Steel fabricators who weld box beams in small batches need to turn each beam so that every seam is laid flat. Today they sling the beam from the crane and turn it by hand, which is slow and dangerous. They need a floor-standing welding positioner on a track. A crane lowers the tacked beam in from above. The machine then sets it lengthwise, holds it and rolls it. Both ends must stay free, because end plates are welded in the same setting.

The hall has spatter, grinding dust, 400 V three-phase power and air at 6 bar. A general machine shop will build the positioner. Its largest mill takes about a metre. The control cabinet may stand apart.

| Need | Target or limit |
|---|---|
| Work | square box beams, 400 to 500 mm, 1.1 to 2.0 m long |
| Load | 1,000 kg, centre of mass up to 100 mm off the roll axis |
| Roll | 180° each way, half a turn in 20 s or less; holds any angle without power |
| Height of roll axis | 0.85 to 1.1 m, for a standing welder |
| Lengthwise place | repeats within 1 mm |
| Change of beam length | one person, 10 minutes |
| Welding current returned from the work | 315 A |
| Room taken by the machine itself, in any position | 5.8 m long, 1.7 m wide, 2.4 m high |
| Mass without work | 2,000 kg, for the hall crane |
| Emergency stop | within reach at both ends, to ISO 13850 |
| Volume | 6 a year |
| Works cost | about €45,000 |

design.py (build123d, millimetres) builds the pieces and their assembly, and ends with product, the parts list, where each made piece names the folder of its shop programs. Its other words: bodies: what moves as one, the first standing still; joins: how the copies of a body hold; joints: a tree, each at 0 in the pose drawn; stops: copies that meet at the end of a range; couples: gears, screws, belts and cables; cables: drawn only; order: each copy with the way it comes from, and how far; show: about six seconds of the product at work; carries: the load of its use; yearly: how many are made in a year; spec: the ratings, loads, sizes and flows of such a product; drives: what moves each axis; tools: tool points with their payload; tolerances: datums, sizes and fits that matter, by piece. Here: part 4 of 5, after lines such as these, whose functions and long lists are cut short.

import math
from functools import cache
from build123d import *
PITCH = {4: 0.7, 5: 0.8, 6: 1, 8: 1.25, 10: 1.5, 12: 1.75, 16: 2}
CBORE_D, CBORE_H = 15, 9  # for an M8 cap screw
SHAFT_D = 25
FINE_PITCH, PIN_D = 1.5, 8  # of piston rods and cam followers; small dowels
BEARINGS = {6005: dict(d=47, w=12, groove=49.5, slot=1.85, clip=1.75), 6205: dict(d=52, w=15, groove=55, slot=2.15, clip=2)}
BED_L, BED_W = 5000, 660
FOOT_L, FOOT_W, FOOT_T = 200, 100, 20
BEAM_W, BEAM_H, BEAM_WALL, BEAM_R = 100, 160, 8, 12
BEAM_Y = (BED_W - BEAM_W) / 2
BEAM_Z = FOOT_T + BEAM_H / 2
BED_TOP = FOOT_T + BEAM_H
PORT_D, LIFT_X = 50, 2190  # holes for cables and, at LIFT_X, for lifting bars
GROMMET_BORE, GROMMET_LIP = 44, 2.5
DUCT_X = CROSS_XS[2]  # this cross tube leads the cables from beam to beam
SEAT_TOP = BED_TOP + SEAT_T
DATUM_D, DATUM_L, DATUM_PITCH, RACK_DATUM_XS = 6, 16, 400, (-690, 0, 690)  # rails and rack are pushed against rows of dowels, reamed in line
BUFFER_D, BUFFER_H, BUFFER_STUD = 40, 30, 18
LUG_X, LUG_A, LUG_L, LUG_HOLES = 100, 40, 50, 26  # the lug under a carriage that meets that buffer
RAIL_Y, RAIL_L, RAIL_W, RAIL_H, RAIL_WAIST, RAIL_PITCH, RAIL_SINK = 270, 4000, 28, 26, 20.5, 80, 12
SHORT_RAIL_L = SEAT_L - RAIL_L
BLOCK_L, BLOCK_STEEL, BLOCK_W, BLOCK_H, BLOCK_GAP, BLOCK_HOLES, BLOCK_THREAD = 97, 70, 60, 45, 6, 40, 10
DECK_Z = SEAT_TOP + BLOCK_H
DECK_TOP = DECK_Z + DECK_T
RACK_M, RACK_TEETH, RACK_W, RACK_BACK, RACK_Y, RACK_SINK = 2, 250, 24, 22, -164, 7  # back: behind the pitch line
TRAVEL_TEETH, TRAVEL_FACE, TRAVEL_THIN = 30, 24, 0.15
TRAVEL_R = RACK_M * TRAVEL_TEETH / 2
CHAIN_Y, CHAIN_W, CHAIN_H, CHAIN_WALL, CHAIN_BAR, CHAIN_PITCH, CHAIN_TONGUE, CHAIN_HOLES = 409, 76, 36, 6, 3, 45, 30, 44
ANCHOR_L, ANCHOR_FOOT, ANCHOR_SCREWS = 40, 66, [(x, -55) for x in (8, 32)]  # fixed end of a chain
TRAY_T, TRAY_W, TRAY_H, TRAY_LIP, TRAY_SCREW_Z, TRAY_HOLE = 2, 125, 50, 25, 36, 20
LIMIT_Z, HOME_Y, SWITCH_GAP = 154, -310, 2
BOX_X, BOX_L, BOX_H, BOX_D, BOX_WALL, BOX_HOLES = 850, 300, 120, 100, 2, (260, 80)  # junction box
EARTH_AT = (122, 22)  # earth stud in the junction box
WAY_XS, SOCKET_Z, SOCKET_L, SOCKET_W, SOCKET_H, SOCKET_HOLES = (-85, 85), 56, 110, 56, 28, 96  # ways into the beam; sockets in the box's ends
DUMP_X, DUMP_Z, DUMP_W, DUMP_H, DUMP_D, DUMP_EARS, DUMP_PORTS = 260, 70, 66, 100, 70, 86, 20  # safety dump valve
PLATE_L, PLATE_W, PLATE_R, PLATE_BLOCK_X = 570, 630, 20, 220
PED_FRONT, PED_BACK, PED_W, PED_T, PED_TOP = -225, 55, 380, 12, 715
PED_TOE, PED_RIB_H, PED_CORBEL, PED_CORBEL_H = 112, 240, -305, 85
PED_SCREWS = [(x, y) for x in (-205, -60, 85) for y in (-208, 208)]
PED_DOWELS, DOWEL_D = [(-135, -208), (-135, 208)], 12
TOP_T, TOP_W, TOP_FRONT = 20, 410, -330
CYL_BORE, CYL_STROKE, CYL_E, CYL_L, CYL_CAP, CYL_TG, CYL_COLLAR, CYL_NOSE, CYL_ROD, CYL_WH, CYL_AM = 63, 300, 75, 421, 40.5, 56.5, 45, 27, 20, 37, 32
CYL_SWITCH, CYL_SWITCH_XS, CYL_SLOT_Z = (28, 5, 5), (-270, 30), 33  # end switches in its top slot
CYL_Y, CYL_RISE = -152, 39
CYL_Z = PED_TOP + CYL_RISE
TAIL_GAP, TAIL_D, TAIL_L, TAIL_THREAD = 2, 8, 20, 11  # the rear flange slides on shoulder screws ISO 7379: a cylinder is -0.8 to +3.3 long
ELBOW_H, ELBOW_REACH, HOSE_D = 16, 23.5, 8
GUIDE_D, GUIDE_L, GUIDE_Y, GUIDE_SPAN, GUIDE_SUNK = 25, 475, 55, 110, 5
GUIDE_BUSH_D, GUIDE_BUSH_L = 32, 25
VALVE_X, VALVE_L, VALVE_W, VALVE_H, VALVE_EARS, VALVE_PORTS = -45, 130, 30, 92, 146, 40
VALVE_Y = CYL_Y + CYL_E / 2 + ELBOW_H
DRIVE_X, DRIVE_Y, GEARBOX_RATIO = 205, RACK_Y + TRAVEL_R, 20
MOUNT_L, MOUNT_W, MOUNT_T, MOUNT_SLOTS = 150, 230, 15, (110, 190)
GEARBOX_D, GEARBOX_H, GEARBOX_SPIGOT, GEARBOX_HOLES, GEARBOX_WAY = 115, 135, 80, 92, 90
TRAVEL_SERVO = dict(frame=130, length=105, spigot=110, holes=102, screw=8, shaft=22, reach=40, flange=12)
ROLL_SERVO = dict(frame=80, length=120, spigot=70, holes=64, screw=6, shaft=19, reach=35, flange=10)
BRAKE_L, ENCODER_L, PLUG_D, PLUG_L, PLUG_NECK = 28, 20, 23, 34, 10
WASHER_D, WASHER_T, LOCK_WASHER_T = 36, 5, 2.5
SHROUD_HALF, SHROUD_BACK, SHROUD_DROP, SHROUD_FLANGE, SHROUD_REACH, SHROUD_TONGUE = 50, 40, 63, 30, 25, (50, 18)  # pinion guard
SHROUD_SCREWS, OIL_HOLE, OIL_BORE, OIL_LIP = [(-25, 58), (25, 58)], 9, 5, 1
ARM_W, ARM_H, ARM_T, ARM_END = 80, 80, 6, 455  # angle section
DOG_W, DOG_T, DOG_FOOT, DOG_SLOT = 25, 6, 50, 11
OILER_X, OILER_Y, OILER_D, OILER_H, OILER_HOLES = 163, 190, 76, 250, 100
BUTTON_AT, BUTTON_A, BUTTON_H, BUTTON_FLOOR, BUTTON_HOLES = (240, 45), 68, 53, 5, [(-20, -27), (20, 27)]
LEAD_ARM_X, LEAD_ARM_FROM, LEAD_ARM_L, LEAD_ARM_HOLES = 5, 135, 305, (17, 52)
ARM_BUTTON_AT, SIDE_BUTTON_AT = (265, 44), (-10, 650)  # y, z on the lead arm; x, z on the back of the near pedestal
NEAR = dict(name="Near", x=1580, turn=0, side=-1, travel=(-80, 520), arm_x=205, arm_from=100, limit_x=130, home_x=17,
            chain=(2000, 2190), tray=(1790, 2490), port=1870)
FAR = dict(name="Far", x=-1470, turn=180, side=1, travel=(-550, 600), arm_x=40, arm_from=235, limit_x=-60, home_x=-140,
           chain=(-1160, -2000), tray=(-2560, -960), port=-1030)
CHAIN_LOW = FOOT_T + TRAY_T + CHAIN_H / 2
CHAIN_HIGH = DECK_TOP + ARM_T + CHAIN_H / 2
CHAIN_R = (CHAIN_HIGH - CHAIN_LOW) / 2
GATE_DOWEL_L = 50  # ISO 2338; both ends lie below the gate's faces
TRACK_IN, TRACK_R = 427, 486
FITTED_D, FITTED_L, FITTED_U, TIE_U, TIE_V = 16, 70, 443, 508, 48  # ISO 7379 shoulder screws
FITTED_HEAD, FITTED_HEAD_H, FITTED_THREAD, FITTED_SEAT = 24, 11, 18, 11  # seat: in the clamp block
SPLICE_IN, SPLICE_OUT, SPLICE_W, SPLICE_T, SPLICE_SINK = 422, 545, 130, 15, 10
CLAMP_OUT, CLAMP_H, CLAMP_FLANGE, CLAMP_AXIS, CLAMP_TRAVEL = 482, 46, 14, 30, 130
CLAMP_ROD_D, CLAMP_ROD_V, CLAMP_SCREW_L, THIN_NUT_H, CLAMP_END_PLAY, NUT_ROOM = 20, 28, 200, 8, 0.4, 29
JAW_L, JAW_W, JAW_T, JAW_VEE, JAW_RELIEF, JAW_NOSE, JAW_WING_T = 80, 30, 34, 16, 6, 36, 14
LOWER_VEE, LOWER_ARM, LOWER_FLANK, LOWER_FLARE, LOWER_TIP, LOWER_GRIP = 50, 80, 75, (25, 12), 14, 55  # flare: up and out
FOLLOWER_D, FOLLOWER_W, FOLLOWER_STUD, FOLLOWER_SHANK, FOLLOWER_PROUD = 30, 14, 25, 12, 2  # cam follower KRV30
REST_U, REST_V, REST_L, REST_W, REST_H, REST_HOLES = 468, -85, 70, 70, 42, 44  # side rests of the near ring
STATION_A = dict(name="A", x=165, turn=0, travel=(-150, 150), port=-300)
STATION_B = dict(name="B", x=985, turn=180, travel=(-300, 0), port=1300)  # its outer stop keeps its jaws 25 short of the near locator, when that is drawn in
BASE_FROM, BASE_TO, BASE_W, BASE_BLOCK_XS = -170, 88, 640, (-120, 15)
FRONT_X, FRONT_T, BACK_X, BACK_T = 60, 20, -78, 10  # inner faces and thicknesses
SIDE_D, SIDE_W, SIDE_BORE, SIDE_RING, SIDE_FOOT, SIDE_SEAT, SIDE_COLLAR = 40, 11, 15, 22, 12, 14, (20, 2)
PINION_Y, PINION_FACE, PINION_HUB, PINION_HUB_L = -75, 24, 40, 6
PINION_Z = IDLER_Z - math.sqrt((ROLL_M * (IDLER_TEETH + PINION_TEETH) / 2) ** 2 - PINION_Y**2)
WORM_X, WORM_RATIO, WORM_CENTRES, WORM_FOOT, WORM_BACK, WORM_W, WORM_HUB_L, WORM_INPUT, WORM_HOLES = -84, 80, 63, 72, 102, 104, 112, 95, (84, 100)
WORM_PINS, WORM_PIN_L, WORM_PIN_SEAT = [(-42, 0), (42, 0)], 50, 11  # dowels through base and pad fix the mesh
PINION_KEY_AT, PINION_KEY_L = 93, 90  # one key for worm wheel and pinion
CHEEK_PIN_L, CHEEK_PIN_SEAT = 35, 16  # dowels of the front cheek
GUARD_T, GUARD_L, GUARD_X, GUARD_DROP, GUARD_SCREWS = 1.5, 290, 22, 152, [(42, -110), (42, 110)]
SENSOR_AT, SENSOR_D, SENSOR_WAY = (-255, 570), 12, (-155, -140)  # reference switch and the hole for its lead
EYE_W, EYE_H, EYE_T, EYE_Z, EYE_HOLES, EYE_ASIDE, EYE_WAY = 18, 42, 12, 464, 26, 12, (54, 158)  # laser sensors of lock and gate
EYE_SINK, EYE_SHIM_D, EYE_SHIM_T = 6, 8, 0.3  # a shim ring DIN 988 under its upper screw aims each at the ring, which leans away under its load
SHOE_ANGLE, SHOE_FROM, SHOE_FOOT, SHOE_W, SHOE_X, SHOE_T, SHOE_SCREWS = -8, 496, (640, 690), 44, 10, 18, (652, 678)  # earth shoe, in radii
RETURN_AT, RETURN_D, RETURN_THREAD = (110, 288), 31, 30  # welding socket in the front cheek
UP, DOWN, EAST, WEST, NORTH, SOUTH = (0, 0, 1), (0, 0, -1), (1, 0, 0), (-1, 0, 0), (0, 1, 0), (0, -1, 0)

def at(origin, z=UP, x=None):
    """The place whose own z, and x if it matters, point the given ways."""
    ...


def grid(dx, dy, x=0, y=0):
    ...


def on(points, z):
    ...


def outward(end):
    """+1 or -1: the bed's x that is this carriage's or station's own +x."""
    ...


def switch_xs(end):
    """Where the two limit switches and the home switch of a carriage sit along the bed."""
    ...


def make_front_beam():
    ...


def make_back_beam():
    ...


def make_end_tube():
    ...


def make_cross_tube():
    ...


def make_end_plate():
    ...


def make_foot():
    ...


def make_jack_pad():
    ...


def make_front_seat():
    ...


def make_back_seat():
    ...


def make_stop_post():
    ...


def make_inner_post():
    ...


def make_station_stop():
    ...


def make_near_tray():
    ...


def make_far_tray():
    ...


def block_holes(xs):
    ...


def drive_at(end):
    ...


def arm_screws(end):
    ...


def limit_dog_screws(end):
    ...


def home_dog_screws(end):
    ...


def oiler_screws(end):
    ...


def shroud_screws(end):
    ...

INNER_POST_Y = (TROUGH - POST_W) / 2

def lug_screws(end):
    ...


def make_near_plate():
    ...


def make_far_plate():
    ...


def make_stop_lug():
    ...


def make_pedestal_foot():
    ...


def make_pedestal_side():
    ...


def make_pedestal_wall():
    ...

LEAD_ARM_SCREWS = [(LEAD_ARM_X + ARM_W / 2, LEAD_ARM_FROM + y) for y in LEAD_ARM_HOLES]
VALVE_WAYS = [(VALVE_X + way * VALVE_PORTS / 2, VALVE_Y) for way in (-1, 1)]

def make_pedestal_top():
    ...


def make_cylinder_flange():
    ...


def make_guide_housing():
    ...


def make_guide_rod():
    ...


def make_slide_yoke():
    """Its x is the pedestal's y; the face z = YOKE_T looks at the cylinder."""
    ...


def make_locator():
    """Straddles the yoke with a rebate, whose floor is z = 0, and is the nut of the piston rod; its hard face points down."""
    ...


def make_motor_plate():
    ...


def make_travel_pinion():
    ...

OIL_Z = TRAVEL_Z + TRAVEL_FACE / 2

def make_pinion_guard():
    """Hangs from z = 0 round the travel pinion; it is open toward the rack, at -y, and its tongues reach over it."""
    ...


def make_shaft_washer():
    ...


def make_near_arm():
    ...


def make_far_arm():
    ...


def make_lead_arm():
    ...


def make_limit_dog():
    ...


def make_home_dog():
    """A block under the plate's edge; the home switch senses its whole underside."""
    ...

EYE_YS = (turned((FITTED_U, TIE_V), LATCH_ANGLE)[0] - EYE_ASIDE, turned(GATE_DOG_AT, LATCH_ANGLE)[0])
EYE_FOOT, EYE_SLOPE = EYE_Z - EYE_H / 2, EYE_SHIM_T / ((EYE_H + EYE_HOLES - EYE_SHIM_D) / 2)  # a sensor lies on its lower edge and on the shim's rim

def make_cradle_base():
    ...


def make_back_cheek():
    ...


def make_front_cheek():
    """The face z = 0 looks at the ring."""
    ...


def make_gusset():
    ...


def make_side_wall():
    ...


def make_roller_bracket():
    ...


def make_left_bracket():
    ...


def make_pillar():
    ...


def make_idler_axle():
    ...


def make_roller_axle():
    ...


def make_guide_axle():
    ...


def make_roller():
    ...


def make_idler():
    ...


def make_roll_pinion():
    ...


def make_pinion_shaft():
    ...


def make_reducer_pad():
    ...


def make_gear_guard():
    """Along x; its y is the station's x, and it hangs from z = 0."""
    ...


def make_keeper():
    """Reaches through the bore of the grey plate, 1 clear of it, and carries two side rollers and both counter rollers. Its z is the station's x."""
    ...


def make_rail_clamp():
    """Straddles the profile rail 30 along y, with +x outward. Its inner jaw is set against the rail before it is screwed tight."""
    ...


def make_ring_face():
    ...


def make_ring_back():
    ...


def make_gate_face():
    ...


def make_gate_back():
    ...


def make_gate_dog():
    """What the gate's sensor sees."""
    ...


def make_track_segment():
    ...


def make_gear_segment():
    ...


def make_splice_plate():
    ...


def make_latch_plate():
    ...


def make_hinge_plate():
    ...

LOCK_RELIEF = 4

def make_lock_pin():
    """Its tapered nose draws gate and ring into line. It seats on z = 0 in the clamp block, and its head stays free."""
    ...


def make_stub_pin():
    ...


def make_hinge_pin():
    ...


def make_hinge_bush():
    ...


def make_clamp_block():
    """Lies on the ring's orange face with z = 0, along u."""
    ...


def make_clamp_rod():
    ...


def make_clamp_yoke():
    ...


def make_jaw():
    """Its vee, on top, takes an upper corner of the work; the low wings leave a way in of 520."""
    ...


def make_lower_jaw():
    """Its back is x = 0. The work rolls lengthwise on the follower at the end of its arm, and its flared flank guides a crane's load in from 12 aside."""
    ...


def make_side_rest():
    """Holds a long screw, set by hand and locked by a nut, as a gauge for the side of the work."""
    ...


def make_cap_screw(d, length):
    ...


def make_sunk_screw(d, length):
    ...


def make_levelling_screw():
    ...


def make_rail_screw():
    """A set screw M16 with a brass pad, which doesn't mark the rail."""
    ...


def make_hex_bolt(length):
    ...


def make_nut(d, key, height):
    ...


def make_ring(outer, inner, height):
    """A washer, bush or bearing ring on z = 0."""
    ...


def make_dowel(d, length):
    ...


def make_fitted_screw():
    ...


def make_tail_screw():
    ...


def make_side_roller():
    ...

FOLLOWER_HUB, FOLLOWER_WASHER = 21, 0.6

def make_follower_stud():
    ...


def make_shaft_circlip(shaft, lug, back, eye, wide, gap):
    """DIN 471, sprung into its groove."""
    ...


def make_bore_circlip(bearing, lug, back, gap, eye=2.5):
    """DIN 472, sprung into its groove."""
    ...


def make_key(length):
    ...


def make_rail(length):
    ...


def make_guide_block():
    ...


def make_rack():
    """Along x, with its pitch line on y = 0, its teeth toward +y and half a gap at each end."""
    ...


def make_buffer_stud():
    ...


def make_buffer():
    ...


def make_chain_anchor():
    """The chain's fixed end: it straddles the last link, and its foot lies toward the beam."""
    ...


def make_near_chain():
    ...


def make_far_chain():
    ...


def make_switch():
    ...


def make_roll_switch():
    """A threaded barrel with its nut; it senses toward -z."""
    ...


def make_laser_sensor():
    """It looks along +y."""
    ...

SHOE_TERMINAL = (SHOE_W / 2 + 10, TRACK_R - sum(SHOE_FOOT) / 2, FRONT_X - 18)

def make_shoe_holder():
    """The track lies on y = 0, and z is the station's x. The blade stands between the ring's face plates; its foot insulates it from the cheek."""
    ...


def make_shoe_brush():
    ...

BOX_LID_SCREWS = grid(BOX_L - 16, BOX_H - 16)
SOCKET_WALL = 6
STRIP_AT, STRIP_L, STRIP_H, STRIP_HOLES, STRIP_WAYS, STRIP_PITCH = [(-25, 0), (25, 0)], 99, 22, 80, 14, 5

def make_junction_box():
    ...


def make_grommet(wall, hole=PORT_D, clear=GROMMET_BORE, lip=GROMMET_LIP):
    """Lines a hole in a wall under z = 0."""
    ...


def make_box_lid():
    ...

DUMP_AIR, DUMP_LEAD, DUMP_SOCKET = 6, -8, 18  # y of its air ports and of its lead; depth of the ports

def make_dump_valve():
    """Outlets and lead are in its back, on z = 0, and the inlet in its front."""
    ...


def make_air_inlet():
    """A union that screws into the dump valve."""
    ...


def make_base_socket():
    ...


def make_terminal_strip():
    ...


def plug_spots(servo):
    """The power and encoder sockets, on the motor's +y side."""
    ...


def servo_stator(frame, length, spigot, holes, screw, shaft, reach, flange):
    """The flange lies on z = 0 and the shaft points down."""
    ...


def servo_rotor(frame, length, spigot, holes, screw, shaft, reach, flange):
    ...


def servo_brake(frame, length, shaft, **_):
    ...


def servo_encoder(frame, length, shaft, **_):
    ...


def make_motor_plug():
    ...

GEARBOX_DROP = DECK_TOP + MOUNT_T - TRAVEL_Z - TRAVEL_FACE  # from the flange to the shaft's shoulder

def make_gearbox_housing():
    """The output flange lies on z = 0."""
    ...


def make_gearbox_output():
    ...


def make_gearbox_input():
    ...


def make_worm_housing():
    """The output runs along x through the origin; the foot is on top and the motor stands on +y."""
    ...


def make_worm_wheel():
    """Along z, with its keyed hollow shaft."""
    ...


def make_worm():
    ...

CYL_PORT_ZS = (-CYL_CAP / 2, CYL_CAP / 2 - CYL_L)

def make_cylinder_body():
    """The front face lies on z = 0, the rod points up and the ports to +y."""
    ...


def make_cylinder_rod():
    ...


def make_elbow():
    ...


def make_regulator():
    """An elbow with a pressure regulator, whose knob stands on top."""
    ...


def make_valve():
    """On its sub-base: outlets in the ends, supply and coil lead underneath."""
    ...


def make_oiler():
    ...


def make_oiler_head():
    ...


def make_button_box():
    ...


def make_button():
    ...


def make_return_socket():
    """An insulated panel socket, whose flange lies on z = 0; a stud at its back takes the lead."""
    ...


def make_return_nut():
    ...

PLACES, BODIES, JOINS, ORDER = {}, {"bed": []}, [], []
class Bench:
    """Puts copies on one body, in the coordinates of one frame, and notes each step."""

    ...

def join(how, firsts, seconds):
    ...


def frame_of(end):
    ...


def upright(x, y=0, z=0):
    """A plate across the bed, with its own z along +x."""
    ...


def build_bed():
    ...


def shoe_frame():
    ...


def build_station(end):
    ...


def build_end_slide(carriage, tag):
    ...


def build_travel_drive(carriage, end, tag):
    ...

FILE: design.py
def build_pedestal(end):
    tag = end["name"].lower()
    carriage = Bench(f"{tag} carriage", frame_of(end), ORDER)
    deck = carriage.aside(f"{tag} deck")
    plate = deck.put(f"{end['name']} plate", [(0, 0, DECK_Z)])
    deck.put("Pinion guard", [Location((*drive_at(end), DECK_Z), (0, 0, end["turn"]))], DOWN, 20)
    deck.screw("M6x10", on(shroud_screws(end), DECK_Z - GUARD_T), DOWN)
    deck.put("Oil grommet", [at((DRIVE_X - SHROUD_HALF - GUARD_T / 2, drive_at(end)[1], OIL_Z), WEST)], WEST, 12)
    deck.put("Stop lug", [at((LUG_X + LUG_A / 2, -end["side"] * INNER_POST_Y, DECK_Z), DOWN)], DOWN, 20)
    deck.screw("M8x45", on(lug_screws(end), DECK_Z - LUG_A + CBORE_H), DOWN)
    carriage.step([deck.name], UP, 100)
    # Carriage plates and cradle bases are shimmed flat on their blocks, within 0.1; the shims are left out
    carriage.screw("M8x20", on(block_holes((-PLATE_BLOCK_X, PLATE_BLOCK_X)), DECK_TOP - CBORE_H))
    # Dowels m6 in holes H7 are a light drive fit
    join("press", carriage.put("Dowel 12x28", on(PED_DOWELS, DECK_TOP + PED_T - 28), UP, 40), plate)

    pedestal, floor = carriage.aside(f"{tag} pedestal"), DECK_TOP + PED_T  # MAG fillet welds
    foot = pedestal.put("Pedestal foot", [(0, 0, DECK_TOP)])
    walls = pedestal.put("Pedestal wall", [upright(x, 0, floor) for x in (PED_FRONT + 8, PED_BACK - PED_T - 8)], UP, 20)
    sides = [pedestal.put("Pedestal side", [at((0, y, floor), SOUTH, EAST)], (0, math.copysign(1, y), 0), 60)[0] for y in (PED_T - PED_W / 2, PED_W / 2)]
    top = pedestal.put("Pedestal top", [(0, 0, PED_TOP - TOP_T)], UP, 20)
    join("weld", sides, walls)
    join("weld", sides + walls, foot + top)
    carriage.step([pedestal.name], UP, 60)
    carriage.screw("M12x30", on(PED_SCREWS, floor))

    build_travel_drive(carriage, end, tag)
    build_end_slide(carriage, tag)
    carriage.put(f"{end['name']} arm", [(end["arm_x"], end["arm_from"], DECK_TOP)], UP, 100)
    carriage.screw("M8x20", on(arm_screws(end), DECK_TOP + ARM_T))
    dog = lambda key: [Location((end[key], 0, DECK_TOP), (0, 0, 90 - 90 * end["side"]))]
    carriage.put("Limit dog", dog("limit_x"), UP, 130)
    carriage.screw("M6x16", on(limit_dog_screws(end), DECK_TOP + DOG_T))
    carriage.put("Home dog", dog("home_x"), (0, end["side"], 0), 40)
    carriage.screw("M6x30", on(home_dog_screws(end), DECK_TOP))
    spot = (OILER_X, -end["side"] * OILER_Y, DECK_TOP)
    carriage.step(carriage.enter("Oiler", spot) + carriage.enter("Oiler head", spot), UP, 100)
    carriage.screw("M6x20", on(oiler_screws(end), DECK_TOP + 8))
    if end is NEAR:
        buttons = [Pos(*BUTTON_AT, DECK_TOP), at((SIDE_BUTTON_AT[0], PED_W / 2, SIDE_BUTTON_AT[1]), NORTH)]
    else:
        lead_arm = Pos(LEAD_ARM_X, LEAD_ARM_FROM, PED_TOP)
        carriage.put("Lead arm", [lead_arm], UP, 100)
        carriage.screw("M8x20", on(LEAD_ARM_SCREWS, PED_TOP + ARM_T))
        buttons = [lead_arm * at((0, *ARM_BUTTON_AT), WEST)]
    for spot in buttons:
        button = carriage.on(frame=spot)
        button.step(button.enter("Stop button box", Location()) + button.enter("Stop button", Location()), UP, 100)
        button.screw("M4x12", on(BUTTON_HOLES, BUTTON_FLOOR), sunk=100)

    way, bed = outward(end), Bench("bed", Location(), ORDER)
    links = carriage.enter(f"{end['name']} chain", (way * (end["chain"][1] - end["x"]), CHAIN_Y, CHAIN_LOW + CHAIN_R))
    anchor = bed.on(frame=Location((end["chain"][0], way * CHAIN_Y, FOOT_T + TRAY_T), (0, 0, end["turn"])))
    carriage.step(links + anchor.enter(f"{end['name']} chain anchor", Location()), path=[(0, 0, 40), (0, 150, 0)])
    anchor.screw("M5x10", on(ANCHOR_SCREWS, CHAIN_BAR))
    anchor.put("Nut M5", [at(p, DOWN) for p in on(ANCHOR_SCREWS, -TRAY_T)], DOWN, 8)
    ys = [CHAIN_Y + side * CHAIN_HOLES / 2 for side in (-1, 1)]
    carriage.screw("M5x10", [(end["arm_x"] + ARM_W - CHAIN_TONGUE / 2, y, DECK_TOP + ARM_T + CHAIN_BAR) for y in ys])


build_bed()
for each in (STATION_A, STATION_B):
    build_station(each)
for each in (NEAR, FAR):
    build_pedestal(each)


# ================================================================ cables and hoses
CABLES = []
# Diameter and sheath
KINDS = {"power": (10, "#c85a14 rubber"), "encoder": (7, "#2c6e3c rubber"), "air": (HOSE_D, "#3c78c8 plastic"), "valve": (5, "grey rubber"), "oiler": (5, "grey rubber"),
         **dict.fromkeys(("stop", "high stop"), (6, "#c8b428 rubber")), "return": (16, "black rubber"), **dict.fromkeys(("switch", "lock", "gate"), (4, "black rubber")),
         "end switch": (3, "black rubber"), "signals": (8, "grey rubber"), "oil": (4, "#d9cb9c plastic"), "earth": (7, "#8cb428 rubber")}
# Lanes in a loom, across and up, as it leaves the junction box
CARRIAGE_LANES = {"power": (-11, 4.5), "encoder": (0, 4.5), "high stop": (10, 4.5), "valve": (-12, -6), "oiler": (-6, -7), "air": (3, -6), "stop": (10.5, -4)}
STATION_LANES = {"power": (-8, 0), "encoder": (1, 0), "switch": (11.5, 0), "lock": (7, 2.5), "gate": (7, -2)}
CARRIAGE_LOOM_Z, SWITCH_LOOM_Z, STATION_LOOM_Z, LOOM_R = BEAM_Z - 7, BEAM_Z + 6, BEAM_Z + 14, 42
BOX_BACK, BOX_FRONT, STRIP_TOP = BED_W / 2, BED_W / 2 + BOX_D + 2 * BOX_WALL, BED_W / 2 + BOX_WALL + 10 + STRIP_H
SOCKET_Y = BOX_BACK + SOCKET_Z
FREE_WAYS = {side: list(range(STRIP_WAYS)) for side in (-1, 1)}


def corners(body, points, frame=Location(), radius=0):
    return [(body, (frame * Pos(*p)).position, radius) for p in points]


def lane(path, across, up):
    """The corners of one cable beside the middle of its loom, which starts along -y."""
    shift, out = Vector(across, 0, up), []
    ways = [(b[1] - a[1]).normalized() for a, b in zip(path, path[1:])]
    for (body, spot, radius), before, after in zip(path, ways[:1] + ways, ways + ways[-1:]):
        mitre = shift - before * shift.dot(before + after) / before.dot(before + after)
        out.append((body, spot + mitre, radius))
        shift = mitre - after * mitre.dot(after)
    return out


def onward(run, body, points, frame=Location()):
    """The run with more corners; None keeps a coordinate of the corner before. The first takes the place of the run's end."""
    last, run = (frame.inverse() * Pos(run[-1][1])).position, run[:-1]
    for p in points:
        last = Vector(*[old if new is None else new for old, new in zip(last, p)])
        run = run + corners(body, [last], frame)
    return run


def lay(kind, run):
    """Rounds the corners, to a good three diameters if they name no radius, and lists the cable."""
    d, sheath = KINDS[kind]
    ways = [(b[1] - a[1]).normalized() for a, b in zip(run, run[1:])]
    marks = [(*run[0][:2], ways[0])]
    for k, (before, after) in enumerate(zip(ways, ways[1:]), 1):
        body, spot, radius = run[k]
        half = math.radians(before.get_angle(after)) / 2
        reach = (radius or 3.2 * d) * math.tan(half)
        if radius:
            reach = min(reach, *((run[j][1] - spot).length / 2 for j in (k - 1, k + 1)))
        middle = spot + (after - before).normalized() * reach * math.tan(half / 2) if half > 0.3 else None
        marks += [(body, spot - before * reach, before), *([(body, middle, (before + after).normalized())] if middle else []), (body, spot + after * reach, after)]
    marks.append((*run[-1][:2], ways[-1]))
    kept = [mark for mark, following in zip(marks, marks[1:]) if (mark[1] - following[1]).length > 0.5] + marks[-1:]
    CABLES.append({"d": d, "finish": sheath, "through": [[body, [round(v, 2) for v in spot], [round(v, 4) for v in way]] for body, spot, way in kept]})


def strip_way(side):
    """The next free way on top of a terminal strip."""
    return BOX_X + STRIP_AT[side > 0][0], STRIP_TOP, BEAM_Z + STRIP_PITCH * (FREE_WAYS[side].pop(0) - STRIP_WAYS // 2)


def from_box(kind, run):
    """Leads a run that starts in the junction box to where its kind starts instead."""
    (x, _, z), side = run[0][1], 1 if run[0][1].X > BOX_X else -1
    if kind in ("power", "encoder"):
        y = SOCKET_Y + WAY_XS[1] - abs(x - BOX_X)
        return corners("bed", [(BOX_X + side * BOX_L / 2, y, z), (x, y, z)]) + run[1:]
    if kind == "air":  # from the dump valve it runs under the looms, and rises into its lane
        start, y, low = DUMP_X + side * DUMP_PORTS / 2, run[1][1].Y, DUMP_Z - DUMP_AIR
        rise = (x if side > 0 else start) + side * 100
        return corners("bed", [(start, BOX_BACK + DUMP_SOCKET, low), (start, y, low), (rise, y, low), (rise + side * 100, y, z)]) + run[2:]
    start = strip_way(side)
    return corners("bed", [start, (start[0], STRIP_TOP + 22, start[2]), (x, STRIP_TOP + 22, z)]) + run[1:]


def trunk(to_x, z, front=False):
    """From the junction box into the back beam and along it; to the front beam by the cross tube."""
    x = BOX_X + WAY_XS[to_x > BOX_X and not front]
    across = [(DUCT_X, BEAM_Y), (DUCT_X, -BEAM_Y)] if front else []
    return corners("bed", on([(x, BOX_FRONT), (x, BEAM_Y), *across, (to_x, -BEAM_Y if front else BEAM_Y)], z), radius=LOOM_R)


def wire_bed():
    for side in (-1, 1):
        start = strip_way(side)
        lay("signals", corners("bed", [start, (start[0], SOCKET_Y + 12, start[2]), (BOX_X + side * BOX_L / 2, SOCKET_Y + 12, start[2])]))
    x, z = BOX_X + EARTH_AT[0], BEAM_Z - EARTH_AT[1]
    lay("earth", corners("bed", [(BOX_X + BOX_L / 2, SOCKET_Y - 8, z), (x, SOCKET_Y - 8, z), (x, BOX_BACK + BOX_WALL + 6, z)]))
    tail = [(DUMP_X + 120, None, None), (DUMP_X + 60, None, DUMP_Z - DUMP_LEAD), (DUMP_X, None, None), (None, BOX_BACK + 2 * GROMMET_LIP, None)]
    lay("valve", from_box("valve", onward(lane(trunk(DUMP_X, CARRIAGE_LOOM_Z), *CARRIAGE_LANES["air"]), "bed", tail)))
    spots = [(x, home) for end in (FAR, NEAR) for limits, middle in [switch_xs(end)] for x, home in ((limits[0], False), (middle, True), (limits[1], False))]
    for k, (x, home) in enumerate(spots):
        run = lane(trunk(x, SWITCH_LOOM_Z, front=True), 5 * (k - 2.5), 0)
        if home:
            tail = [(x, None, None), (None, HOME_Y, BED_TOP - 35), (None, None, BED_TOP)]
        elif x > LIFT_X:  # it passes over the way of the lifting bar
            tail = [(LIFT_X - 2 * PORT_D, None, None), (LIFT_X - PORT_D, None, LIMIT_Z), (x, None, None), (None, -BED_W / 2, None)]
        else:
            tail = [(x, None, None), (None, None, LIMIT_Z), (None, -BED_W / 2, None)]
        lay("switch", from_box("switch", onward(run, "bed", tail)))


def wire_station(end):
    """A slack loop lies in the trough between the beams."""
    body, frame, way = f"cradle {end['name']}", frame_of(end), outward(end)
    loop_x, loop_y, over = BASE_FROM - 50, -150, SEAT_TOP + 3
    path = trunk(end["port"], STATION_LOOM_Z) + corners("bed", [(end["port"], loop_y, STATION_LOOM_Z)]) + corners(body, [(loop_x, way * loop_y, STATION_LOOM_Z)], frame)
    plug_top = PINION_Z - WORM_CENTRES + ROLL_SERVO["frame"] / 2 + PLUG_L
    tails = {kind: [(loop_x - 12 * k, None, None), (None, PINION_Y + WORM_INPUT + z, over), (WORM_X, None, None), (None, None, plug_top)]
             for k, (kind, (_, _, z)) in enumerate(zip(("power", "encoder"), plug_spots(ROLL_SERVO)))}
    tails["switch"] = [(loop_x - 35, None, None), (None, None, PINION_Z + 15), (SENSOR_WAY[0], SENSOR_WAY[1], None), (None, None, SENSOR_AT[1]), (None, SENSOR_AT[0], None), (BACK_X - 44, None, None)]
    for k, (kind, y) in enumerate(zip(("lock", "gate"), EYE_YS)):
        tails[kind] = [(loop_x - 45 - 8 * k, None, None), (None, EYE_WAY[1] + 4.5 * (k - 0.5), DECK_Z - 11), (EYE_WAY[0], None, None), (None, None, EYE_FOOT - 13.5 - 5 * k), (None, y, None), (None, None, EYE_FOOT)]
    for kind, tail in tails.items():
        lay(kind, from_box(kind, onward(lane(path, *STATION_LANES[kind]), body, tail, frame)))
    terminal, ahead = ((shoe_frame() * Pos(SHOE_TERMINAL) * Pos(x, 0, 0)).position for x in (0, 30))
    lay("return", corners(body, [terminal, ahead, (ahead.X, RETURN_AT[0] - 8, RETURN_AT[1])], frame))


def wire_carriage(end):
    """Out of the beam, through the chain, where it is tied to both end brackets, and along the arm."""
    body, frame, way = f"{end['name'].lower()} carriage", frame_of(end), outward(end)
    bend, heel = way * (end["chain"][1] - end["x"]) + CHAIN_R, end["arm_x"] + 35
    path = trunk(end["port"], CARRIAGE_LOOM_Z, front=end is FAR)
    path += corners("bed", [(end["port"], way * CHAIN_Y, CARRIAGE_LOOM_Z), (end["port"] + way * 100, way * CHAIN_Y, CHAIN_LOW + 4), (end["chain"][0] + way * 40, way * CHAIN_Y, CHAIN_LOW)], radius=LOOM_R)
    path += corners(body, [(bend, CHAIN_Y, CHAIN_LOW), (bend, CHAIN_Y, CHAIN_HIGH)], frame, 2 * CHAIN_R)
    path += corners(body, [(heel, CHAIN_Y, CHAIN_HIGH)], frame, LOOM_R) + corners(body, [(heel, 0, CHAIN_HIGH)], frame)
    x, y = drive_at(end)
    (power_z, encoder_z), plug_y = [DECK_TOP + MOUNT_T + GEARBOX_H + z for _, _, z in plug_spots(TRAVEL_SERVO)], y + TRAVEL_SERVO["frame"] / 2 + PLUG_L
    to_plug = lambda z: [(x, plug_y + 45, z), (None, plug_y, None)]
    to_valve = lambda k, z: [(VALVE_WAYS[k][0], VALVE_Y, z), (None, None, PED_TOP)]
    head_z = DECK_TOP + OILER_H - 25
    if end is NEAR:
        tails = {"power": [(None, 125, None), (None, None, power_z - 50), *to_plug(power_z)], "encoder": [(None, 135, None), (None, None, encoder_z - 30), *to_plug(encoder_z)],
                 "air": [(None, 160, None), (None, 150, 350), (OILER_X, 110, 400), (PED_BACK, 60, 420), *to_valve(0, 420)], "valve": [(None, 175, None), (None, 160, 420), (OILER_X + 20, 130, 440), (PED_BACK, 85, 440), *to_valve(1, 440)],
                 "oiler": [(None, OILER_Y, None), (None, None, head_z), (OILER_X + OILER_D / 2, None, None)], "stop": [(None, 260, None), (BUTTON_AT[0] - 20, 190, None), (None, BUTTON_AT[1] + BUTTON_A / 2, None)],
                 "high stop": [(None, 310, None), (None, 290, 370), (PED_TOE, 255, 400), (SIDE_BUTTON_AT[0], PED_W / 2 + BUTTON_H / 2, 430), (None, None, SIDE_BUTTON_AT[1] - BUTTON_A / 2)]}
    else:
        gap, button = PED_TOE, (LEAD_ARM_FROM + ARM_BUTTON_AT[0], PED_TOP + ARM_BUTTON_AT[1])
        tails = {"power": [(None, 290, None), (None, None, power_z - 80), *to_plug(power_z)], "encoder": [(None, 275, None), (None, None, encoder_z - 60), *to_plug(encoder_z)],
                 "air": [(None, 255, None), (gap, 230, 410), (None, 60, None), *to_valve(0, 410)], "valve": [(None, 330, None), (gap, 230, 425), (None, 80, None), *to_valve(1, 425)],
                 "oiler": [(None, 355, None), (gap, 315, head_z), (None, 0, None), (OILER_X, -80, None), (None, OILER_D / 2 - OILER_Y, None)],
                 "stop": [(None, 328, None), (heel - 25, 300, 400), (gap - 14, TOP_W / 2 + 15, 620), (None, None, button[1]), (LEAD_ARM_X + 50, button[0], None), (LEAD_ARM_X, None, None)]}
    for kind, tail in tails.items():
        lay(kind, from_box(kind, onward(lane(path, *CARRIAGE_LANES[kind]), body, tail, frame)))
    for side, port_z in zip((-1, 1), CYL_PORT_ZS):
        lay("air", corners(body, [(VALVE_X + side * VALVE_L / 2, VALVE_Y, CYL_Z), (TOP_FRONT - port_z - side * ELBOW_REACH, VALVE_Y, CYL_Z)], frame))
    for way, start in zip((1, -1), CYL_SWITCH_XS):
        start, low, high, inlet = start + way * CYL_SWITCH[0] / 2, CYL_Z + CYL_SLOT_Z + CYL_SWITCH[2] / 2, CYL_Z + CYL_E / 2 + 4, VALVE_X - way * 15
        lay("end switch", corners(body, [(start, CYL_Y, low), (start + way * 8, CYL_Y, low), (start + way * 28, CYL_Y, high), (inlet, CYL_Y, high), (inlet, VALVE_Y + 1 - VALVE_W / 2, high)], frame))
    lay("oil", corners(body, [(OILER_X, end["side"] * (OILER_D / 2 - OILER_Y), DECK_TOP + 20), (OILER_X, 0, DECK_TOP + 20), (OILER_X, 0, OIL_Z), (x - SHROUD_HALF - 25, y, OIL_Z), (x - TRAVEL_R - 2 * RACK_M, y, OIL_Z)], frame))


wire_bed()
for each in (STATION_A, STATION_B):
    wire_station(each)
for each in (NEAR, FAR):
    wire_carriage(each)


def copies(piece, shape):
    return [place * shape for place in PLACES[piece]]


if __name__ == "__main__":
    assembly = Compound(children=[
        *copies("Front beam", make_front_beam()),  # Front beam
        *copies("End tube", make_end_tube()),  # End tube
        *copies("Cross tube", make_cross_tube()),  # Cross tube
        *copies("Back beam", make_back_beam()),  # Back beam
        *copies("End plate", make_end_plate()),  # End plate
        *copies("Stop post", make_stop_post()),  # Stop post
        *copies("Foot", make_foot()),  # Foot
        *copies("Jack pad", make_jack_pad()),  # Jack pad
        *copies("Front seat", make_front_seat()),  # Front seat
        *copies("Station stop", make_station_stop()),  # Station stop
        *copies("Back seat", make_back_seat()),  # Back seat
        *copies("Inner post", make_inner_post()),  # Inner post
        *copies("Bonding screw", make_cap_screw(10, 12)),  # Bonding screw
        *copies("Levelling screw", make_levelling_screw()),  # Levelling screw
        *copies("Dowel 6x16", make_dowel(DATUM_D, DATUM_L)),  # Dowel 6x16
        *copies("Rail", make_rail(RAIL_L)),  # Rail
        *copies("Short rail", make_rail(SHORT_RAIL_L)),  # Short rail
        *copies("Rack", make_rack()),  # Rack
        *copies("Guide block", make_guide_block()),  # Guide block
        *copies("Buffer stud", make_buffer_stud()),  # Buffer stud
        *copies("Buffer", make_buffer()),  # Buffer
        *copies("Grommet 8", make_grommet(BEAM_WALL)),  # Grommet 8
        *copies("Near tray", make_near_tray()),  # Near tray
        *copies("Switch", make_switch()),  # Switch
        *copies("Far tray", make_far_tray()),  # Far tray
        *copies("Junction box", make_junction_box()),  # Junction box
        *copies("Earth stud", make_cap_screw(6, 10)),  # Earth stud
        *copies("Grommet 10", make_grommet(BEAM_WALL + BOX_WALL)),  # Grommet 10
        *copies("Terminal strip", make_terminal_strip()),  # Terminal strip
        *copies("Box lid", make_box_lid()),  # Box lid
        *copies("Base socket", make_base_socket()),  # Base socket
        *copies("Dump valve", make_dump_valve()),  # Dump valve
        *copies("Air inlet", make_air_inlet()),  # Air inlet
        *copies("Return socket", make_return_socket()),  # Return socket
        *copies("Return nut", make_return_nut()),  # Return nut
        *copies("Rail clamp", make_rail_clamp()),  # Rail clamp
        *copies("Cradle base", make_cradle_base()),  # Cradle base
        *copies("Back cheek", make_back_cheek()),  # Back cheek
        *copies("Gusset", make_gusset()),  # Gusset
        *copies("Side wall", make_side_wall()),  # Side wall
        *copies("Worm wheel", make_worm_wheel()),  # Worm wheel
        *copies("Worm", make_worm()),  # Worm
        *copies("Worm housing", make_worm_housing()),  # Worm housing
        *copies("Pinion shaft", make_pinion_shaft()),  # Pinion shaft
        *copies("Key", make_key(PINION_KEY_L)),  # Key
        *copies("Roll pinion", make_roll_pinion()),  # Roll pinion
        *copies("Shaft washer", make_shaft_washer()),  # Shaft washer
        *copies("Lock washer", make_ring(13.5, 8.7, LOCK_WASHER_T)),  # Lock washer
        *copies("Roll motor stator", servo_stator(**ROLL_SERVO)),  # Roll motor stator
        *copies("Roll motor brake", servo_brake(**ROLL_SERVO)),  # Roll motor brake
        *copies("Roll motor encoder", servo_encoder(**ROLL_SERVO)),  # Roll motor encoder
        *copies("Roll motor rotor", servo_rotor(**ROLL_SERVO)),  # Roll motor rotor
        *copies("Motor plug", make_motor_plug()),  # Motor plug
        *copies("Reducer pad", make_reducer_pad()),  # Reducer pad
        *copies("Dowel 8x50", make_dowel(PIN_D, WORM_PIN_L)),  # Dowel 8x50
        *copies("Gear guard", make_gear_guard()),  # Gear guard
        *copies("Roll switch", make_roll_switch()),  # Roll switch
        *copies("Rail screw", make_rail_screw()),  # Rail screw
        *copies("Front cheek", make_front_cheek()),  # Front cheek
        *copies("Sensor shim", make_ring(EYE_SHIM_D, 4.1, EYE_SHIM_T)),  # Sensor shim
        *copies("Laser sensor", make_laser_sensor()),  # Laser sensor
        *copies("Earth shoe", make_shoe_holder()),  # Earth shoe
        *copies("Earth brush", make_shoe_brush()),  # Earth brush
        *copies("Pillar", make_pillar()),  # Pillar
        *copies("Roller bracket", make_roller_bracket()),  # Roller bracket
        *copies("Left bracket", make_left_bracket()),  # Left bracket
        *copies("Roller axle", make_roller_axle()),  # Roller axle
        *copies("Roller", make_roller()),  # Roller
        *copies("Bearing 6205 inner", make_ring(33.6, SHAFT_D, BEARINGS[6205]["w"])),  # Bearing 6205 inner
        *copies("Bearing 6205 outer", make_ring(BEARINGS[6205]["d"], 33.7, BEARINGS[6205]["w"])),  # Bearing 6205 outer
        *copies("Bore circlip 6205", make_bore_circlip(6205, 6.7, 4.7, 7.6)),  # Bore circlip 6205
        *copies("Shaft circlip", make_shaft_circlip(SHAFT_D, 4.4, 3, 2, 4, 4.2)),  # Shaft circlip
        *copies("Guide axle", make_guide_axle()),  # Guide axle
        *copies("Side roller inner", make_ring(SIDE_RING, SIDE_BORE, SIDE_W)),  # Side roller inner
        *copies("Side roller", make_side_roller()),  # Side roller
        *copies("Side circlip", make_shaft_circlip(SIDE_BORE, 3.6, 2.2, 1.7, 3.4, 3.3)),  # Side circlip
        *copies("Idler axle", make_idler_axle()),  # Idler axle
        *copies("Idler", make_idler()),  # Idler
        *copies("Bearing 6005 inner", make_ring(32, SHAFT_D, BEARINGS[6005]["w"])),  # Bearing 6005 inner
        *copies("Bearing 6005 outer", make_ring(BEARINGS[6005]["d"], 32.1, BEARINGS[6005]["w"])),  # Bearing 6005 outer
        *copies("Bore circlip 6005", make_bore_circlip(6005, 6.4, 4.4, 7.3)),  # Bore circlip 6005
        *copies("Ring back", make_ring_back()),  # Ring back
        *copies("Gear segment", make_gear_segment()),  # Gear segment
        *copies("Track segment", make_track_segment()),  # Track segment
        *copies("Ring face", make_ring_face()),  # Ring face
        *copies("Clamp block", make_clamp_block()),  # Clamp block
        *copies("Latch plate", make_latch_plate()),  # Latch plate
        *copies("Fitted screw", make_fitted_screw()),  # Fitted screw
        *copies("Hinge plate", make_hinge_plate()),  # Hinge plate
        *copies("Splice plate", make_splice_plate()),  # Splice plate
        *copies("Gate back", make_gate_back()),  # Gate back
        *copies("Gate face", make_gate_face()),  # Gate face
        *copies("Gate dog", make_gate_dog()),  # Gate dog
        *copies("Dowel 16x50", make_dowel(FITTED_D, GATE_DOWEL_L)),  # Dowel 16x50
        *copies("Hinge bush", make_hinge_bush()),  # Hinge bush
        *copies("Stub pin", make_stub_pin()),  # Stub pin
        *copies("Hinge pin", make_hinge_pin()),  # Hinge pin
        *copies("Lock pin", make_lock_pin()),  # Lock pin
        *copies("Clamp rod", make_clamp_rod()),  # Clamp rod
        *copies("Jaw", make_jaw()),  # Jaw
        *copies("Lower jaw", make_lower_jaw()),  # Lower jaw
        *copies("Follower stud", make_follower_stud()),  # Follower stud
        *copies("Follower", make_ring(FOLLOWER_D, FOLLOWER_HUB + 0.1, FOLLOWER_W)),  # Follower
        *copies("Clamp yoke", make_clamp_yoke()),  # Clamp yoke
        *copies("Thin nut", make_nut(16, 24, THIN_NUT_H)),  # Thin nut
        *copies("Keeper", make_keeper()),  # Keeper
        *copies("Dowel 8x35", make_dowel(PIN_D, CHEEK_PIN_L)),  # Dowel 8x35
        *copies("Side rest", make_side_rest()),  # Side rest
        *copies("Near plate", make_near_plate()),  # Near plate
        *copies("Pinion guard", make_pinion_guard()),  # Pinion guard
        *copies("Oil grommet", make_grommet(GUARD_T, OIL_HOLE, OIL_BORE, OIL_LIP)),  # Oil grommet
        *copies("Stop lug", make_stop_lug()),  # Stop lug
        *copies("Dowel 12x28", make_dowel(12, 28)),  # Dowel 12x28
        *copies("Pedestal foot", make_pedestal_foot()),  # Pedestal foot
        *copies("Pedestal wall", make_pedestal_wall()),  # Pedestal wall
        *copies("Pedestal side", make_pedestal_side()),  # Pedestal side
        *copies("Pedestal top", make_pedestal_top()),  # Pedestal top
        *copies("Gearbox output", make_gearbox_output()),  # Gearbox output
        *copies("Gearbox input", make_gearbox_input()),  # Gearbox input
        *copies("Gearbox housing", make_gearbox_housing()),  # Gearbox housing
        *copies("Motor plate", make_motor_plate()),  # Motor plate
        *copies("Travel pinion", make_travel_pinion()),  # Travel pinion
        *copies("Washer M10", make_ring(20, 10.5, 2)),  # Washer M10
        *copies("Travel motor stator", servo_stator(**TRAVEL_SERVO)),  # Travel motor stator
        *copies("Travel motor brake", servo_brake(**TRAVEL_SERVO)),  # Travel motor brake
        *copies("Travel motor encoder", servo_encoder(**TRAVEL_SERVO)),  # Travel motor encoder
        *copies("Travel motor rotor", servo_rotor(**TRAVEL_SERVO)),  # Travel motor rotor
        *copies("Cylinder", make_cylinder_body()),  # Cylinder
        *copies("Piston rod", make_cylinder_rod()),  # Piston rod
        *copies("Elbow", make_elbow()),  # Elbow
        *copies("Regulator", make_regulator()),  # Regulator
        *copies("Cylinder flange", make_cylinder_flange()),  # Cylinder flange
        *copies("Tail screw", make_tail_screw()),  # Tail screw
        *copies("Valve", make_valve()),  # Valve
        *copies("Guide housing", make_guide_housing()),  # Guide housing
        *copies("Guide bush", make_ring(GUIDE_BUSH_D, GUIDE_D + 0.05, GUIDE_BUSH_L)),  # Guide bush
        *copies("Slide yoke", make_slide_yoke()),  # Slide yoke
        *copies("Locator", make_locator()),  # Locator
        *copies("Guide rod", make_guide_rod()),  # Guide rod
        *copies("Near arm", make_near_arm()),  # Near arm
        *copies("Limit dog", make_limit_dog()),  # Limit dog
        *copies("Home dog", make_home_dog()),  # Home dog
        *copies("Oiler", make_oiler()),  # Oiler
        *copies("Oiler head", make_oiler_head()),  # Oiler head
        *copies("Stop button box", make_button_box()),  # Stop button box
        *copies("Stop button", make_button()),  # Stop button
        *copies("Near chain", make_near_chain()),  # Near chain

        *copies("Near chain anchor", make_chain_anchor()),  # Near chain anchor
        *copies("Nut M5", make_nut(5, 8, 4.7)),  # Nut M5
        *copies("Far plate", make_far_plate()),  # Far plate
        *copies("Far arm", make_far_arm()),  # Far arm
        *copies("Lead arm", make_lead_arm()),  # Lead arm
        *copies("Far chain", make_far_chain()),  # Far chain
        *copies("Far chain anchor", make_chain_anchor()),  # Far chain anchor
        *copies("Cap screw M4x12", make_cap_screw(4, 12)),  # Cap screw M4x12
        *copies("Cap screw M5x10", make_cap_screw(5, 10)),  # Cap screw M5x10
        *copies("Cap screw M5x20", make_cap_screw(5, 20)),  # Cap screw M5x20
        *copies("Cap screw M6x10", make_cap_screw(6, 10)),  # Cap screw M6x10
        *copies("Cap screw M6x16", make_cap_screw(6, 16)),  # Cap screw M6x16
        *copies("Cap screw M6x20", make_cap_screw(6, 20)),  # Cap screw M6x20
        *copies("Cap screw M6x25", make_cap_screw(6, 25)),  # Cap screw M6x25
        *copies("Cap screw M6x30", make_cap_screw(6, 30)),  # Cap screw M6x30
        *copies("Cap screw M8x12", make_cap_screw(8, 12)),  # Cap screw M8x12
        *copies("Cap screw M8x20", make_cap_screw(8, 20)),  # Cap screw M8x20
        *copies("Cap screw M8x25", make_cap_screw(8, 25)),  # Cap screw M8x25
        *copies("Cap screw M8x30", make_cap_screw(8, 30)),  # Cap screw M8x30
        *copies("Cap screw M8x35", make_cap_screw(8, 35)),  # Cap screw M8x35
        *copies("Cap screw M8x40", make_cap_screw(8, 40)),  # Cap screw M8x40
        *copies("Cap screw M8x45", make_cap_screw(8, 45)),  # Cap screw M8x45
        *copies("Cap screw M8x70", make_cap_screw(8, 70)),  # Cap screw M8x70
        *copies("Cap screw M10x35", make_cap_screw(10, 35)),  # Cap screw M10x35
        *copies("Cap screw M12x30", make_cap_screw(12, 30)),  # Cap screw M12x30
        *copies("Sunk screw M8x25", make_sunk_screw(8, 25)),  # Sunk screw M8x25
        *copies("Sunk screw M8x30", make_sunk_screw(8, 30)),  # Sunk screw M8x30
        *copies("Sunk screw M8x55", make_sunk_screw(8, 55)),  # Sunk screw M8x55
        *copies("Sunk screw M12x40", make_sunk_screw(12, 40)),  # Sunk screw M12x40
        *copies("Sunk screw M12x90", make_sunk_screw(12, 90)),  # Sunk screw M12x90
        *copies("Hex bolt M16x200", make_hex_bolt(CLAMP_SCREW_L)),  # Hex bolt M16x200
        *copies("Hex bolt M16x300", make_hex_bolt(300)),  # Hex bolt M16x300
    ])

BLUE, ORANGE, GREY, BLACK = "#1f3f8a paint", "#f05a1a paint", "#6b6866 paint", "blackened steel"
S235, S355, C45 = "mild steel S235", "structural steel S355", "steel C45"


def made(material, finish, *names, **more):
    return {name: {"folder": name.lower().replace(" ", "_"), "material": material, "finish": finish, **more} for name in names}


def bought(what, material, finish, grams, threads=(), **more):
    return {"bought": what, "material": material, "finish": finish, "grams": grams, **({"threads": list(threads)} if threads else {}), **more}


def thread(male, d, start, way, length, pitch=None):
    return {"male": male, "d": d, "pitch": pitch or PITCH[d], "from": list(start), "to": [s + w * length for s, w in zip(start, way)]}


def tapped(d, starts, way, length, pitch=None):
    return [thread(False, d, start, way, length, pitch) for start in starts]


def servo_pieces(size, what, servo, grams):
    sockets = [thread(True, PLUG_D, p, NORTH, PLUG_NECK, 1) for p in plug_spots(servo)]
    return {f"{size} stator": bought(what, "aluminium", "#1c1d20 paint", grams[0], sockets), f"{size} rotor": bought(what, "steel", "bright steel", grams[1]),
            f"{size} brake": bought(what, "steel", "#1c1d20 paint", grams[2]), f"{size} encoder": bought(what, "PA6", "black plastic", grams[3])}


GEARBOX = "planetary gearbox, size 115, two stages, 20:1, 200 N m, shaft 25"
WORM_UNIT = "worm reducer, size 63, 80:1, self-locking, 122 N m, hollow shaft 25"
AIR_CYLINDER = "ISO air cylinder 63 x 300, 1870 N at 6 bar, sold with two magnetic switches in its slot"
CHAIN = "cable chain 36 x 76, radius 120, {} m, with its end brackets"
RUBBER_BUFFER = "rubber buffer 40 x 30 with one stud M8"
OILER = "lubricator for the rack, 0.5 l, 24 V 10 W"
STOP_BUTTON = "emergency stop button in a red box 68 x 68, two channels, 24 V 3 A"
TRACK_ROLLER = "track roller LR202, 15 x 40 x 11, crowned, sealed, 3.2 kN static"
CAM_FOLLOWER = "cam follower KRV30, 30 x 14, stud M12 x 1.5, sealed, 14 kN static"
EARTH_SHOE = "welding earth shoe, 400 A: three copper-graphite brushes 36 x 14, each pressed with 60 N by its spring in the insulated holder"
RAIL_SCREWS = [f"rail screw {ring}{k}" for ring in "AB" for k in (1, 2)]
AIR_WAYS = [{"of": "air", "bar": 6, "bore": 5, "in": [DUMP_X, BOX_BACK + DUMP_D + 15, DUMP_Z - DUMP_AIR],
             "out": [end["x"] + outward(end) * VALVE_WAYS[0][0], outward(end) * VALVE_Y, PED_TOP + 5]} for end in (FAR, NEAR)]
WORK_CORNER = 450 / math.sqrt(2)
GRIP_TURNS = [round((SPLICE_IN - vee - WORK_CORNER) * 360 / PITCH[16]) for vee in (JAW_T - JAW_VEE, LOWER_VEE)]
SHOW_STATION_B = -100
STANDARD = {"Cap screw": "ISO4762", "Sunk screw": "ISO10642", "Hex bolt": "ISO4017", "Dowel": "ISO2338"}

product = {
    "name": "Ring-type welding positioner on a track",
    "yearly": 6,
    "pieces": {
        **made(S235, BLUE, "Front beam", "Back beam", "End tube", "Cross tube", "End plate", "Foot", "Jack pad", "Stop post", "Inner post", "Station stop", "Near tray", "Far tray", "Gear guard", "Pinion guard", "Reducer pad"),
        **made(S235, "ground steel", "Front seat", "Back seat"),
        **made(S235, ORANGE, "Near plate", "Far plate", "Pedestal foot", "Pedestal side", "Pedestal wall", "Pedestal top", "Guide housing", "Near arm", "Far arm", "Lead arm",
               "Limit dog", "Home dog", "Stop lug", "Cradle base", "Back cheek", "Gusset", "Side wall", "Splice plate", "Latch plate", "Hinge plate"),
        **made("alloy steel 42CrMo4", ORANGE, "Clamp yoke"),
        **made(S355, ORANGE, "Ring back", "Gate back"),
        **made(S355, GREY, "Ring face", "Gate face", "Gate dog"),
        **made(S235, "#565654 paint", "Front cheek", "Keeper"),
        **made(S235, BLACK, "Cylinder flange", "Motor plate", "Roller bracket", "Left bracket"),
        **made(S235, "zinc steel", "Slide yoke"),
        **made(S355, "zinc steel", "Lower jaw"),
        **made(C45, BLACK, "Shaft washer", "Pillar", "Travel pinion", "Roll pinion", "Idler", "Locator", "Rail clamp"),
        **made(C45, "bright steel", "Idler axle", "Roller axle", "Guide axle", "Pinion shaft", "Gear segment", "Stub pin", "Hinge pin"),
        **made("alloy steel 42CrMo4", "bright steel", "Track segment", "Roller"),
        **made("alloy steel 42CrMo4", "zinc steel", "Lock pin", threads=[thread(True, 12, (0, 0, -LOCK_RELIEF), DOWN, FITTED_THREAD - LOCK_RELIEF)]),
        **made("hardened shaft steel", "ground steel", "Guide rod", "Clamp rod"),
        **made("phosphor bronze", "bronze", "Hinge bush", "Jaw"),
        **made(C45, "zinc steel", "Clamp block", threads=tapped(16, [(SPLICE_IN, 0, CLAMP_AXIS)], EAST, CLAMP_OUT - SPLICE_IN - 2 * THIN_NUT_H)
               + tapped(12, [(FITTED_U, side * TIE_V, FITTED_SEAT) for side in (-1, 1)], UP, FITTED_THREAD + 4)),
        **made(S235, "yellow zinc steel", "Side rest", threads=tapped(16, [(-REST_L / 2, 0, REST_H / 2)], EAST, REST_L)),
        **{name: {"bought": f"{STANDARD[name.rpartition(' ')[0]]} {name.rpartition(' ')[2]}", **({"finish": BLACK} if "screw" in name else {})}
           for name in PLACES if name.rpartition(" ")[0] in STANDARD},
        **{f"Bearing {size} {ring}": {"bought": f"BEARING {size}"} for size in BEARINGS for ring in ("inner", "outer")},
        "Key": bought("parallel key DIN6885 A 8 x 7 x 90, steel C45", C45, "bright steel", 39),
        "Lock washer": bought("wedge lock washer pair M8, DIN 25201, 8.7 x 13.5 x 2.5", "hardened steel", "zinc steel", 1.5),
        "Levelling screw": {"bought": "ISO4026 M16x30", "finish": BLACK},
        "Thin nut": {"bought": "ISO4035 M16"},
        "Bonding screw": {"bought": "ISO4762 M10x12", "finish": "zinc steel"},
        "Nut M5": {"bought": "ISO4032 M5"},
        "Washer M10": {"bought": "ISO7089 M10"},
        "Fitted screw": bought("shoulder screw 16 x 70, M12, ISO 7379, 12.9", "alloy steel 12.9", BLACK, 160, [thread(True, 12, (0, 0, -4), DOWN, FITTED_THREAD - 4)]),
        "Tail screw": bought("shoulder screw 8 x 20, M6, ISO 7379, 12.9", "alloy steel 12.9", BLACK, 15, [thread(True, 6, (0, 0, -2.6), DOWN, TAIL_THREAD - 2.6)]),
        "Side roller": bought(TRACK_ROLLER, "bearing steel", "ground steel", 55),
        "Side roller inner": bought(TRACK_ROLLER, "bearing steel", "ground steel", 15),
        "Follower": bought(CAM_FOLLOWER, "bearing steel", "ground steel", 38),
        "Follower stud": bought(CAM_FOLLOWER, "bearing steel", "ground steel", 55, [thread(True, 12, (0, 0, -FOLLOWER_SHANK), DOWN, FOLLOWER_STUD - FOLLOWER_SHANK, FINE_PITCH)]),
        "Bore circlip 6205": bought("bore circlip DIN 472 52 x 2, groove 55 x 2.15", "spring steel", BLACK, 8.8, flexible=True),
        "Bore circlip 6005": bought("bore circlip DIN 472 47 x 1.75, groove 49.5 x 1.85", "spring steel", BLACK, 7.5, flexible=True),
        "Shaft circlip": bought("shaft circlip DIN 471 25 x 1.2, groove 23.9 x 1.3", "spring steel", BLACK, 1.8, flexible=True),
        "Side circlip": bought("shaft circlip DIN 471 15 x 1, groove 14.3 x 1.1", "spring steel", BLACK, 0.7, flexible=True),
        "Guide bush": bought("sintered bronze bush 25 x 32 x 25", "sintered bronze", "bronze", 53),
        "Rail": bought("profile rail 30, 4000 long", "bearing steel", "ground steel", 17880),
        "Short rail": bought("profile rail 30, 800 long", "bearing steel", "ground steel", 3580),
        "Guide block": bought("carriage for profile rail 30, standard, 38.7 kN", "bearing steel", BLACK, 880, tapped(8, on(grid(BLOCK_HOLES, BLOCK_HOLES), BLOCK_H), DOWN, BLOCK_THREAD)),
        "Rack": bought("rack module 2, 24 x 24, 250 teeth, hardened", C45, "bright steel", 6300),
        "Buffer stud": bought(RUBBER_BUFFER, "zinc steel", "zinc steel", 28, [thread(True, 8, (0, 0, 0), DOWN, BUFFER_STUD)]),
        "Buffer": bought(RUBBER_BUFFER, "rubber", "black rubber", 40),
        **{f"Grommet {wall}": bought(f"cable grommet for a hole of 50 in a wall of {wall}, bore 44", "rubber", "black rubber", 9) for wall in (BEAM_WALL, BEAM_WALL + BOX_WALL)},
        "Oil grommet": bought("grommet for a hole of 9 in a wall of 1.5, bore 5", "rubber NBR", "black rubber", 0.25),
        "Earth stud": {"bought": "ISO4762 M6x10"},
        "Near chain": bought(CHAIN.format(0.9), "PA6", "black plastic", 950),
        "Near chain anchor": bought(CHAIN.format(0.9), "PA6", "black plastic", 25),
        "Far chain": bought(CHAIN.format(1.6), "PA6", "black plastic", 1700),
        "Far chain anchor": bought(CHAIN.format(1.6), "PA6", "black plastic", 25),
        "Switch": bought("flat inductive proximity switch 40 x 26 x 12, 24 V, range 4 mm, lead with M8 plug", "PBT", "black plastic", 30),
        "Roll switch": bought("inductive proximity switch M12 x 1, 24 V, range 4 mm, with plug", "brass", "nickel", 30, [thread(True, SENSOR_D, (0, 0, 0), DOWN, BACK_T + 2, 1)]),
        "Laser sensor": bought("laser distance sensor 42 x 18 x 12, 24 V, range 1.3 m, taught window, spatter shield, M8 plug", "PBT", "black plastic", 15),
        "Sensor shim": bought("shim ring 4 x 8 x 0.3, steel, DIN 988", "steel", "bright steel", 0.09),
        "Earth shoe": bought(EARTH_SHOE, "brass", "black plastic", 1600, tapped(8, [(0, TRACK_R - r, FRONT_X) for r in SHOE_SCREWS], DOWN, 14)),
        "Earth brush": bought(EARTH_SHOE, "copper", "copper", 110),
        "Junction box": bought("steel terminal box 300 x 120 x 100", "steel", "light grey paint", 2100,
                               tapped(4, on(BOX_LID_SCREWS, BOX_D), DOWN, 12) + tapped(4, [(x, y + way * STRIP_HOLES / 2, BOX_WALL + 10) for x, y in STRIP_AT for way in (-1, 1)], DOWN, 10)
                               + [thread(False, 4, (way * BOX_L / 2, side * SOCKET_HOLES / 2, SOCKET_Z), (-way, 0, 0), SOCKET_WALL) for way in (-1, 1) for side in (-1, 1)]),
        "Box lid": bought("lid for terminal box 300 x 120", "steel", "light grey paint", 1100),
        "Base socket": bought("keyed heavy-duty socket 82 x 56 with power, encoder and signal modules, 500 V 16 A", "aluminium", "grey paint", 220),
        "Terminal strip": bought("four-tier sensor terminal block, 14 ways, each with a fuse of 2 A, 1.5 mm2, 24 V", "PA6", "grey plastic", 70),
        "Dump valve": bought("monitored 3/2 safety dump valve, two channels, venting at rest, with silencer, 10 bar, 24 V 4 W", "aluminium", "grey paint", 1100,
                             tapped(16, [(0, DUMP_AIR, DUMP_D)], DOWN, DUMP_SOCKET, 1)),
        "Air inlet": bought("push-in union M16 x 1, 8 mm tube, 10 bar", "brass", "nickel", 35, [thread(True, 16, (0, 0, 0), DOWN, 18, 1)]),
        "Return socket": bought("insulated welding panel socket 50-70, 400 A", "brass", "black plastic", 180, [thread(True, RETURN_D - 0.4, (0, 0, 0), DOWN, RETURN_THREAD, 1.5)]),
        "Return nut": bought("insulating nut for welding panel socket", "PA6", "black plastic", 10, tapped(RETURN_D - 0.4, [(0, 0, 0)], UP, 8, 1.5)),
        **servo_pieces("Travel motor", "AC servo motor, frame 130, 1 kW, 4.8 N m, 2000 rpm, 24 V brake, absolute encoder, thermal protector", TRAVEL_SERVO, (4200, 2300, 1300, 200)),
        **servo_pieces("Roll motor", "AC servo motor, frame 80, 750 W, 2.39 N m, 3000 rpm, 24 V brake, absolute encoder, thermal protector", ROLL_SERVO, (1900, 1100, 600, 100)),
        "Motor plug": bought("keyed motor plug M23, 630 V 20 A", "zinc", "nickel", 90, tapped(PLUG_D, [(0, 0, 0)], UP, PLUG_NECK, 1)),
        "Gearbox housing": bought(GEARBOX, "aluminium", "#b8bcc2 paint", 4300, tapped(8, on(grid(GEARBOX_HOLES, GEARBOX_HOLES), 0), UP, 17)
                                  + tapped(8, on(grid(TRAVEL_SERVO["holes"], TRAVEL_SERVO["holes"]), GEARBOX_H), DOWN, 16)),
        "Gearbox output": bought(GEARBOX, "steel", "bright steel", 3300, tapped(8, [(0, 0, 1 - GEARBOX_DROP - TRAVEL_FACE)], UP, 20)),
        "Gearbox input": bought(GEARBOX, "steel", "bright steel", 400),
        "Worm housing": bought(WORM_UNIT, "aluminium", BLUE, 3400, tapped(8, on(grid(*WORM_HOLES), WORM_FOOT), DOWN, 17)
                               + tapped(6, [(x, WORM_INPUT, z - WORM_CENTRES) for x, z in grid(ROLL_SERVO["holes"], ROLL_SERVO["holes"])], SOUTH, 12)),
        "Worm wheel": bought(WORM_UNIT, "bronze", "bronze", 2200),
        "Worm": bought(WORM_UNIT, "steel", "ground steel", 600),
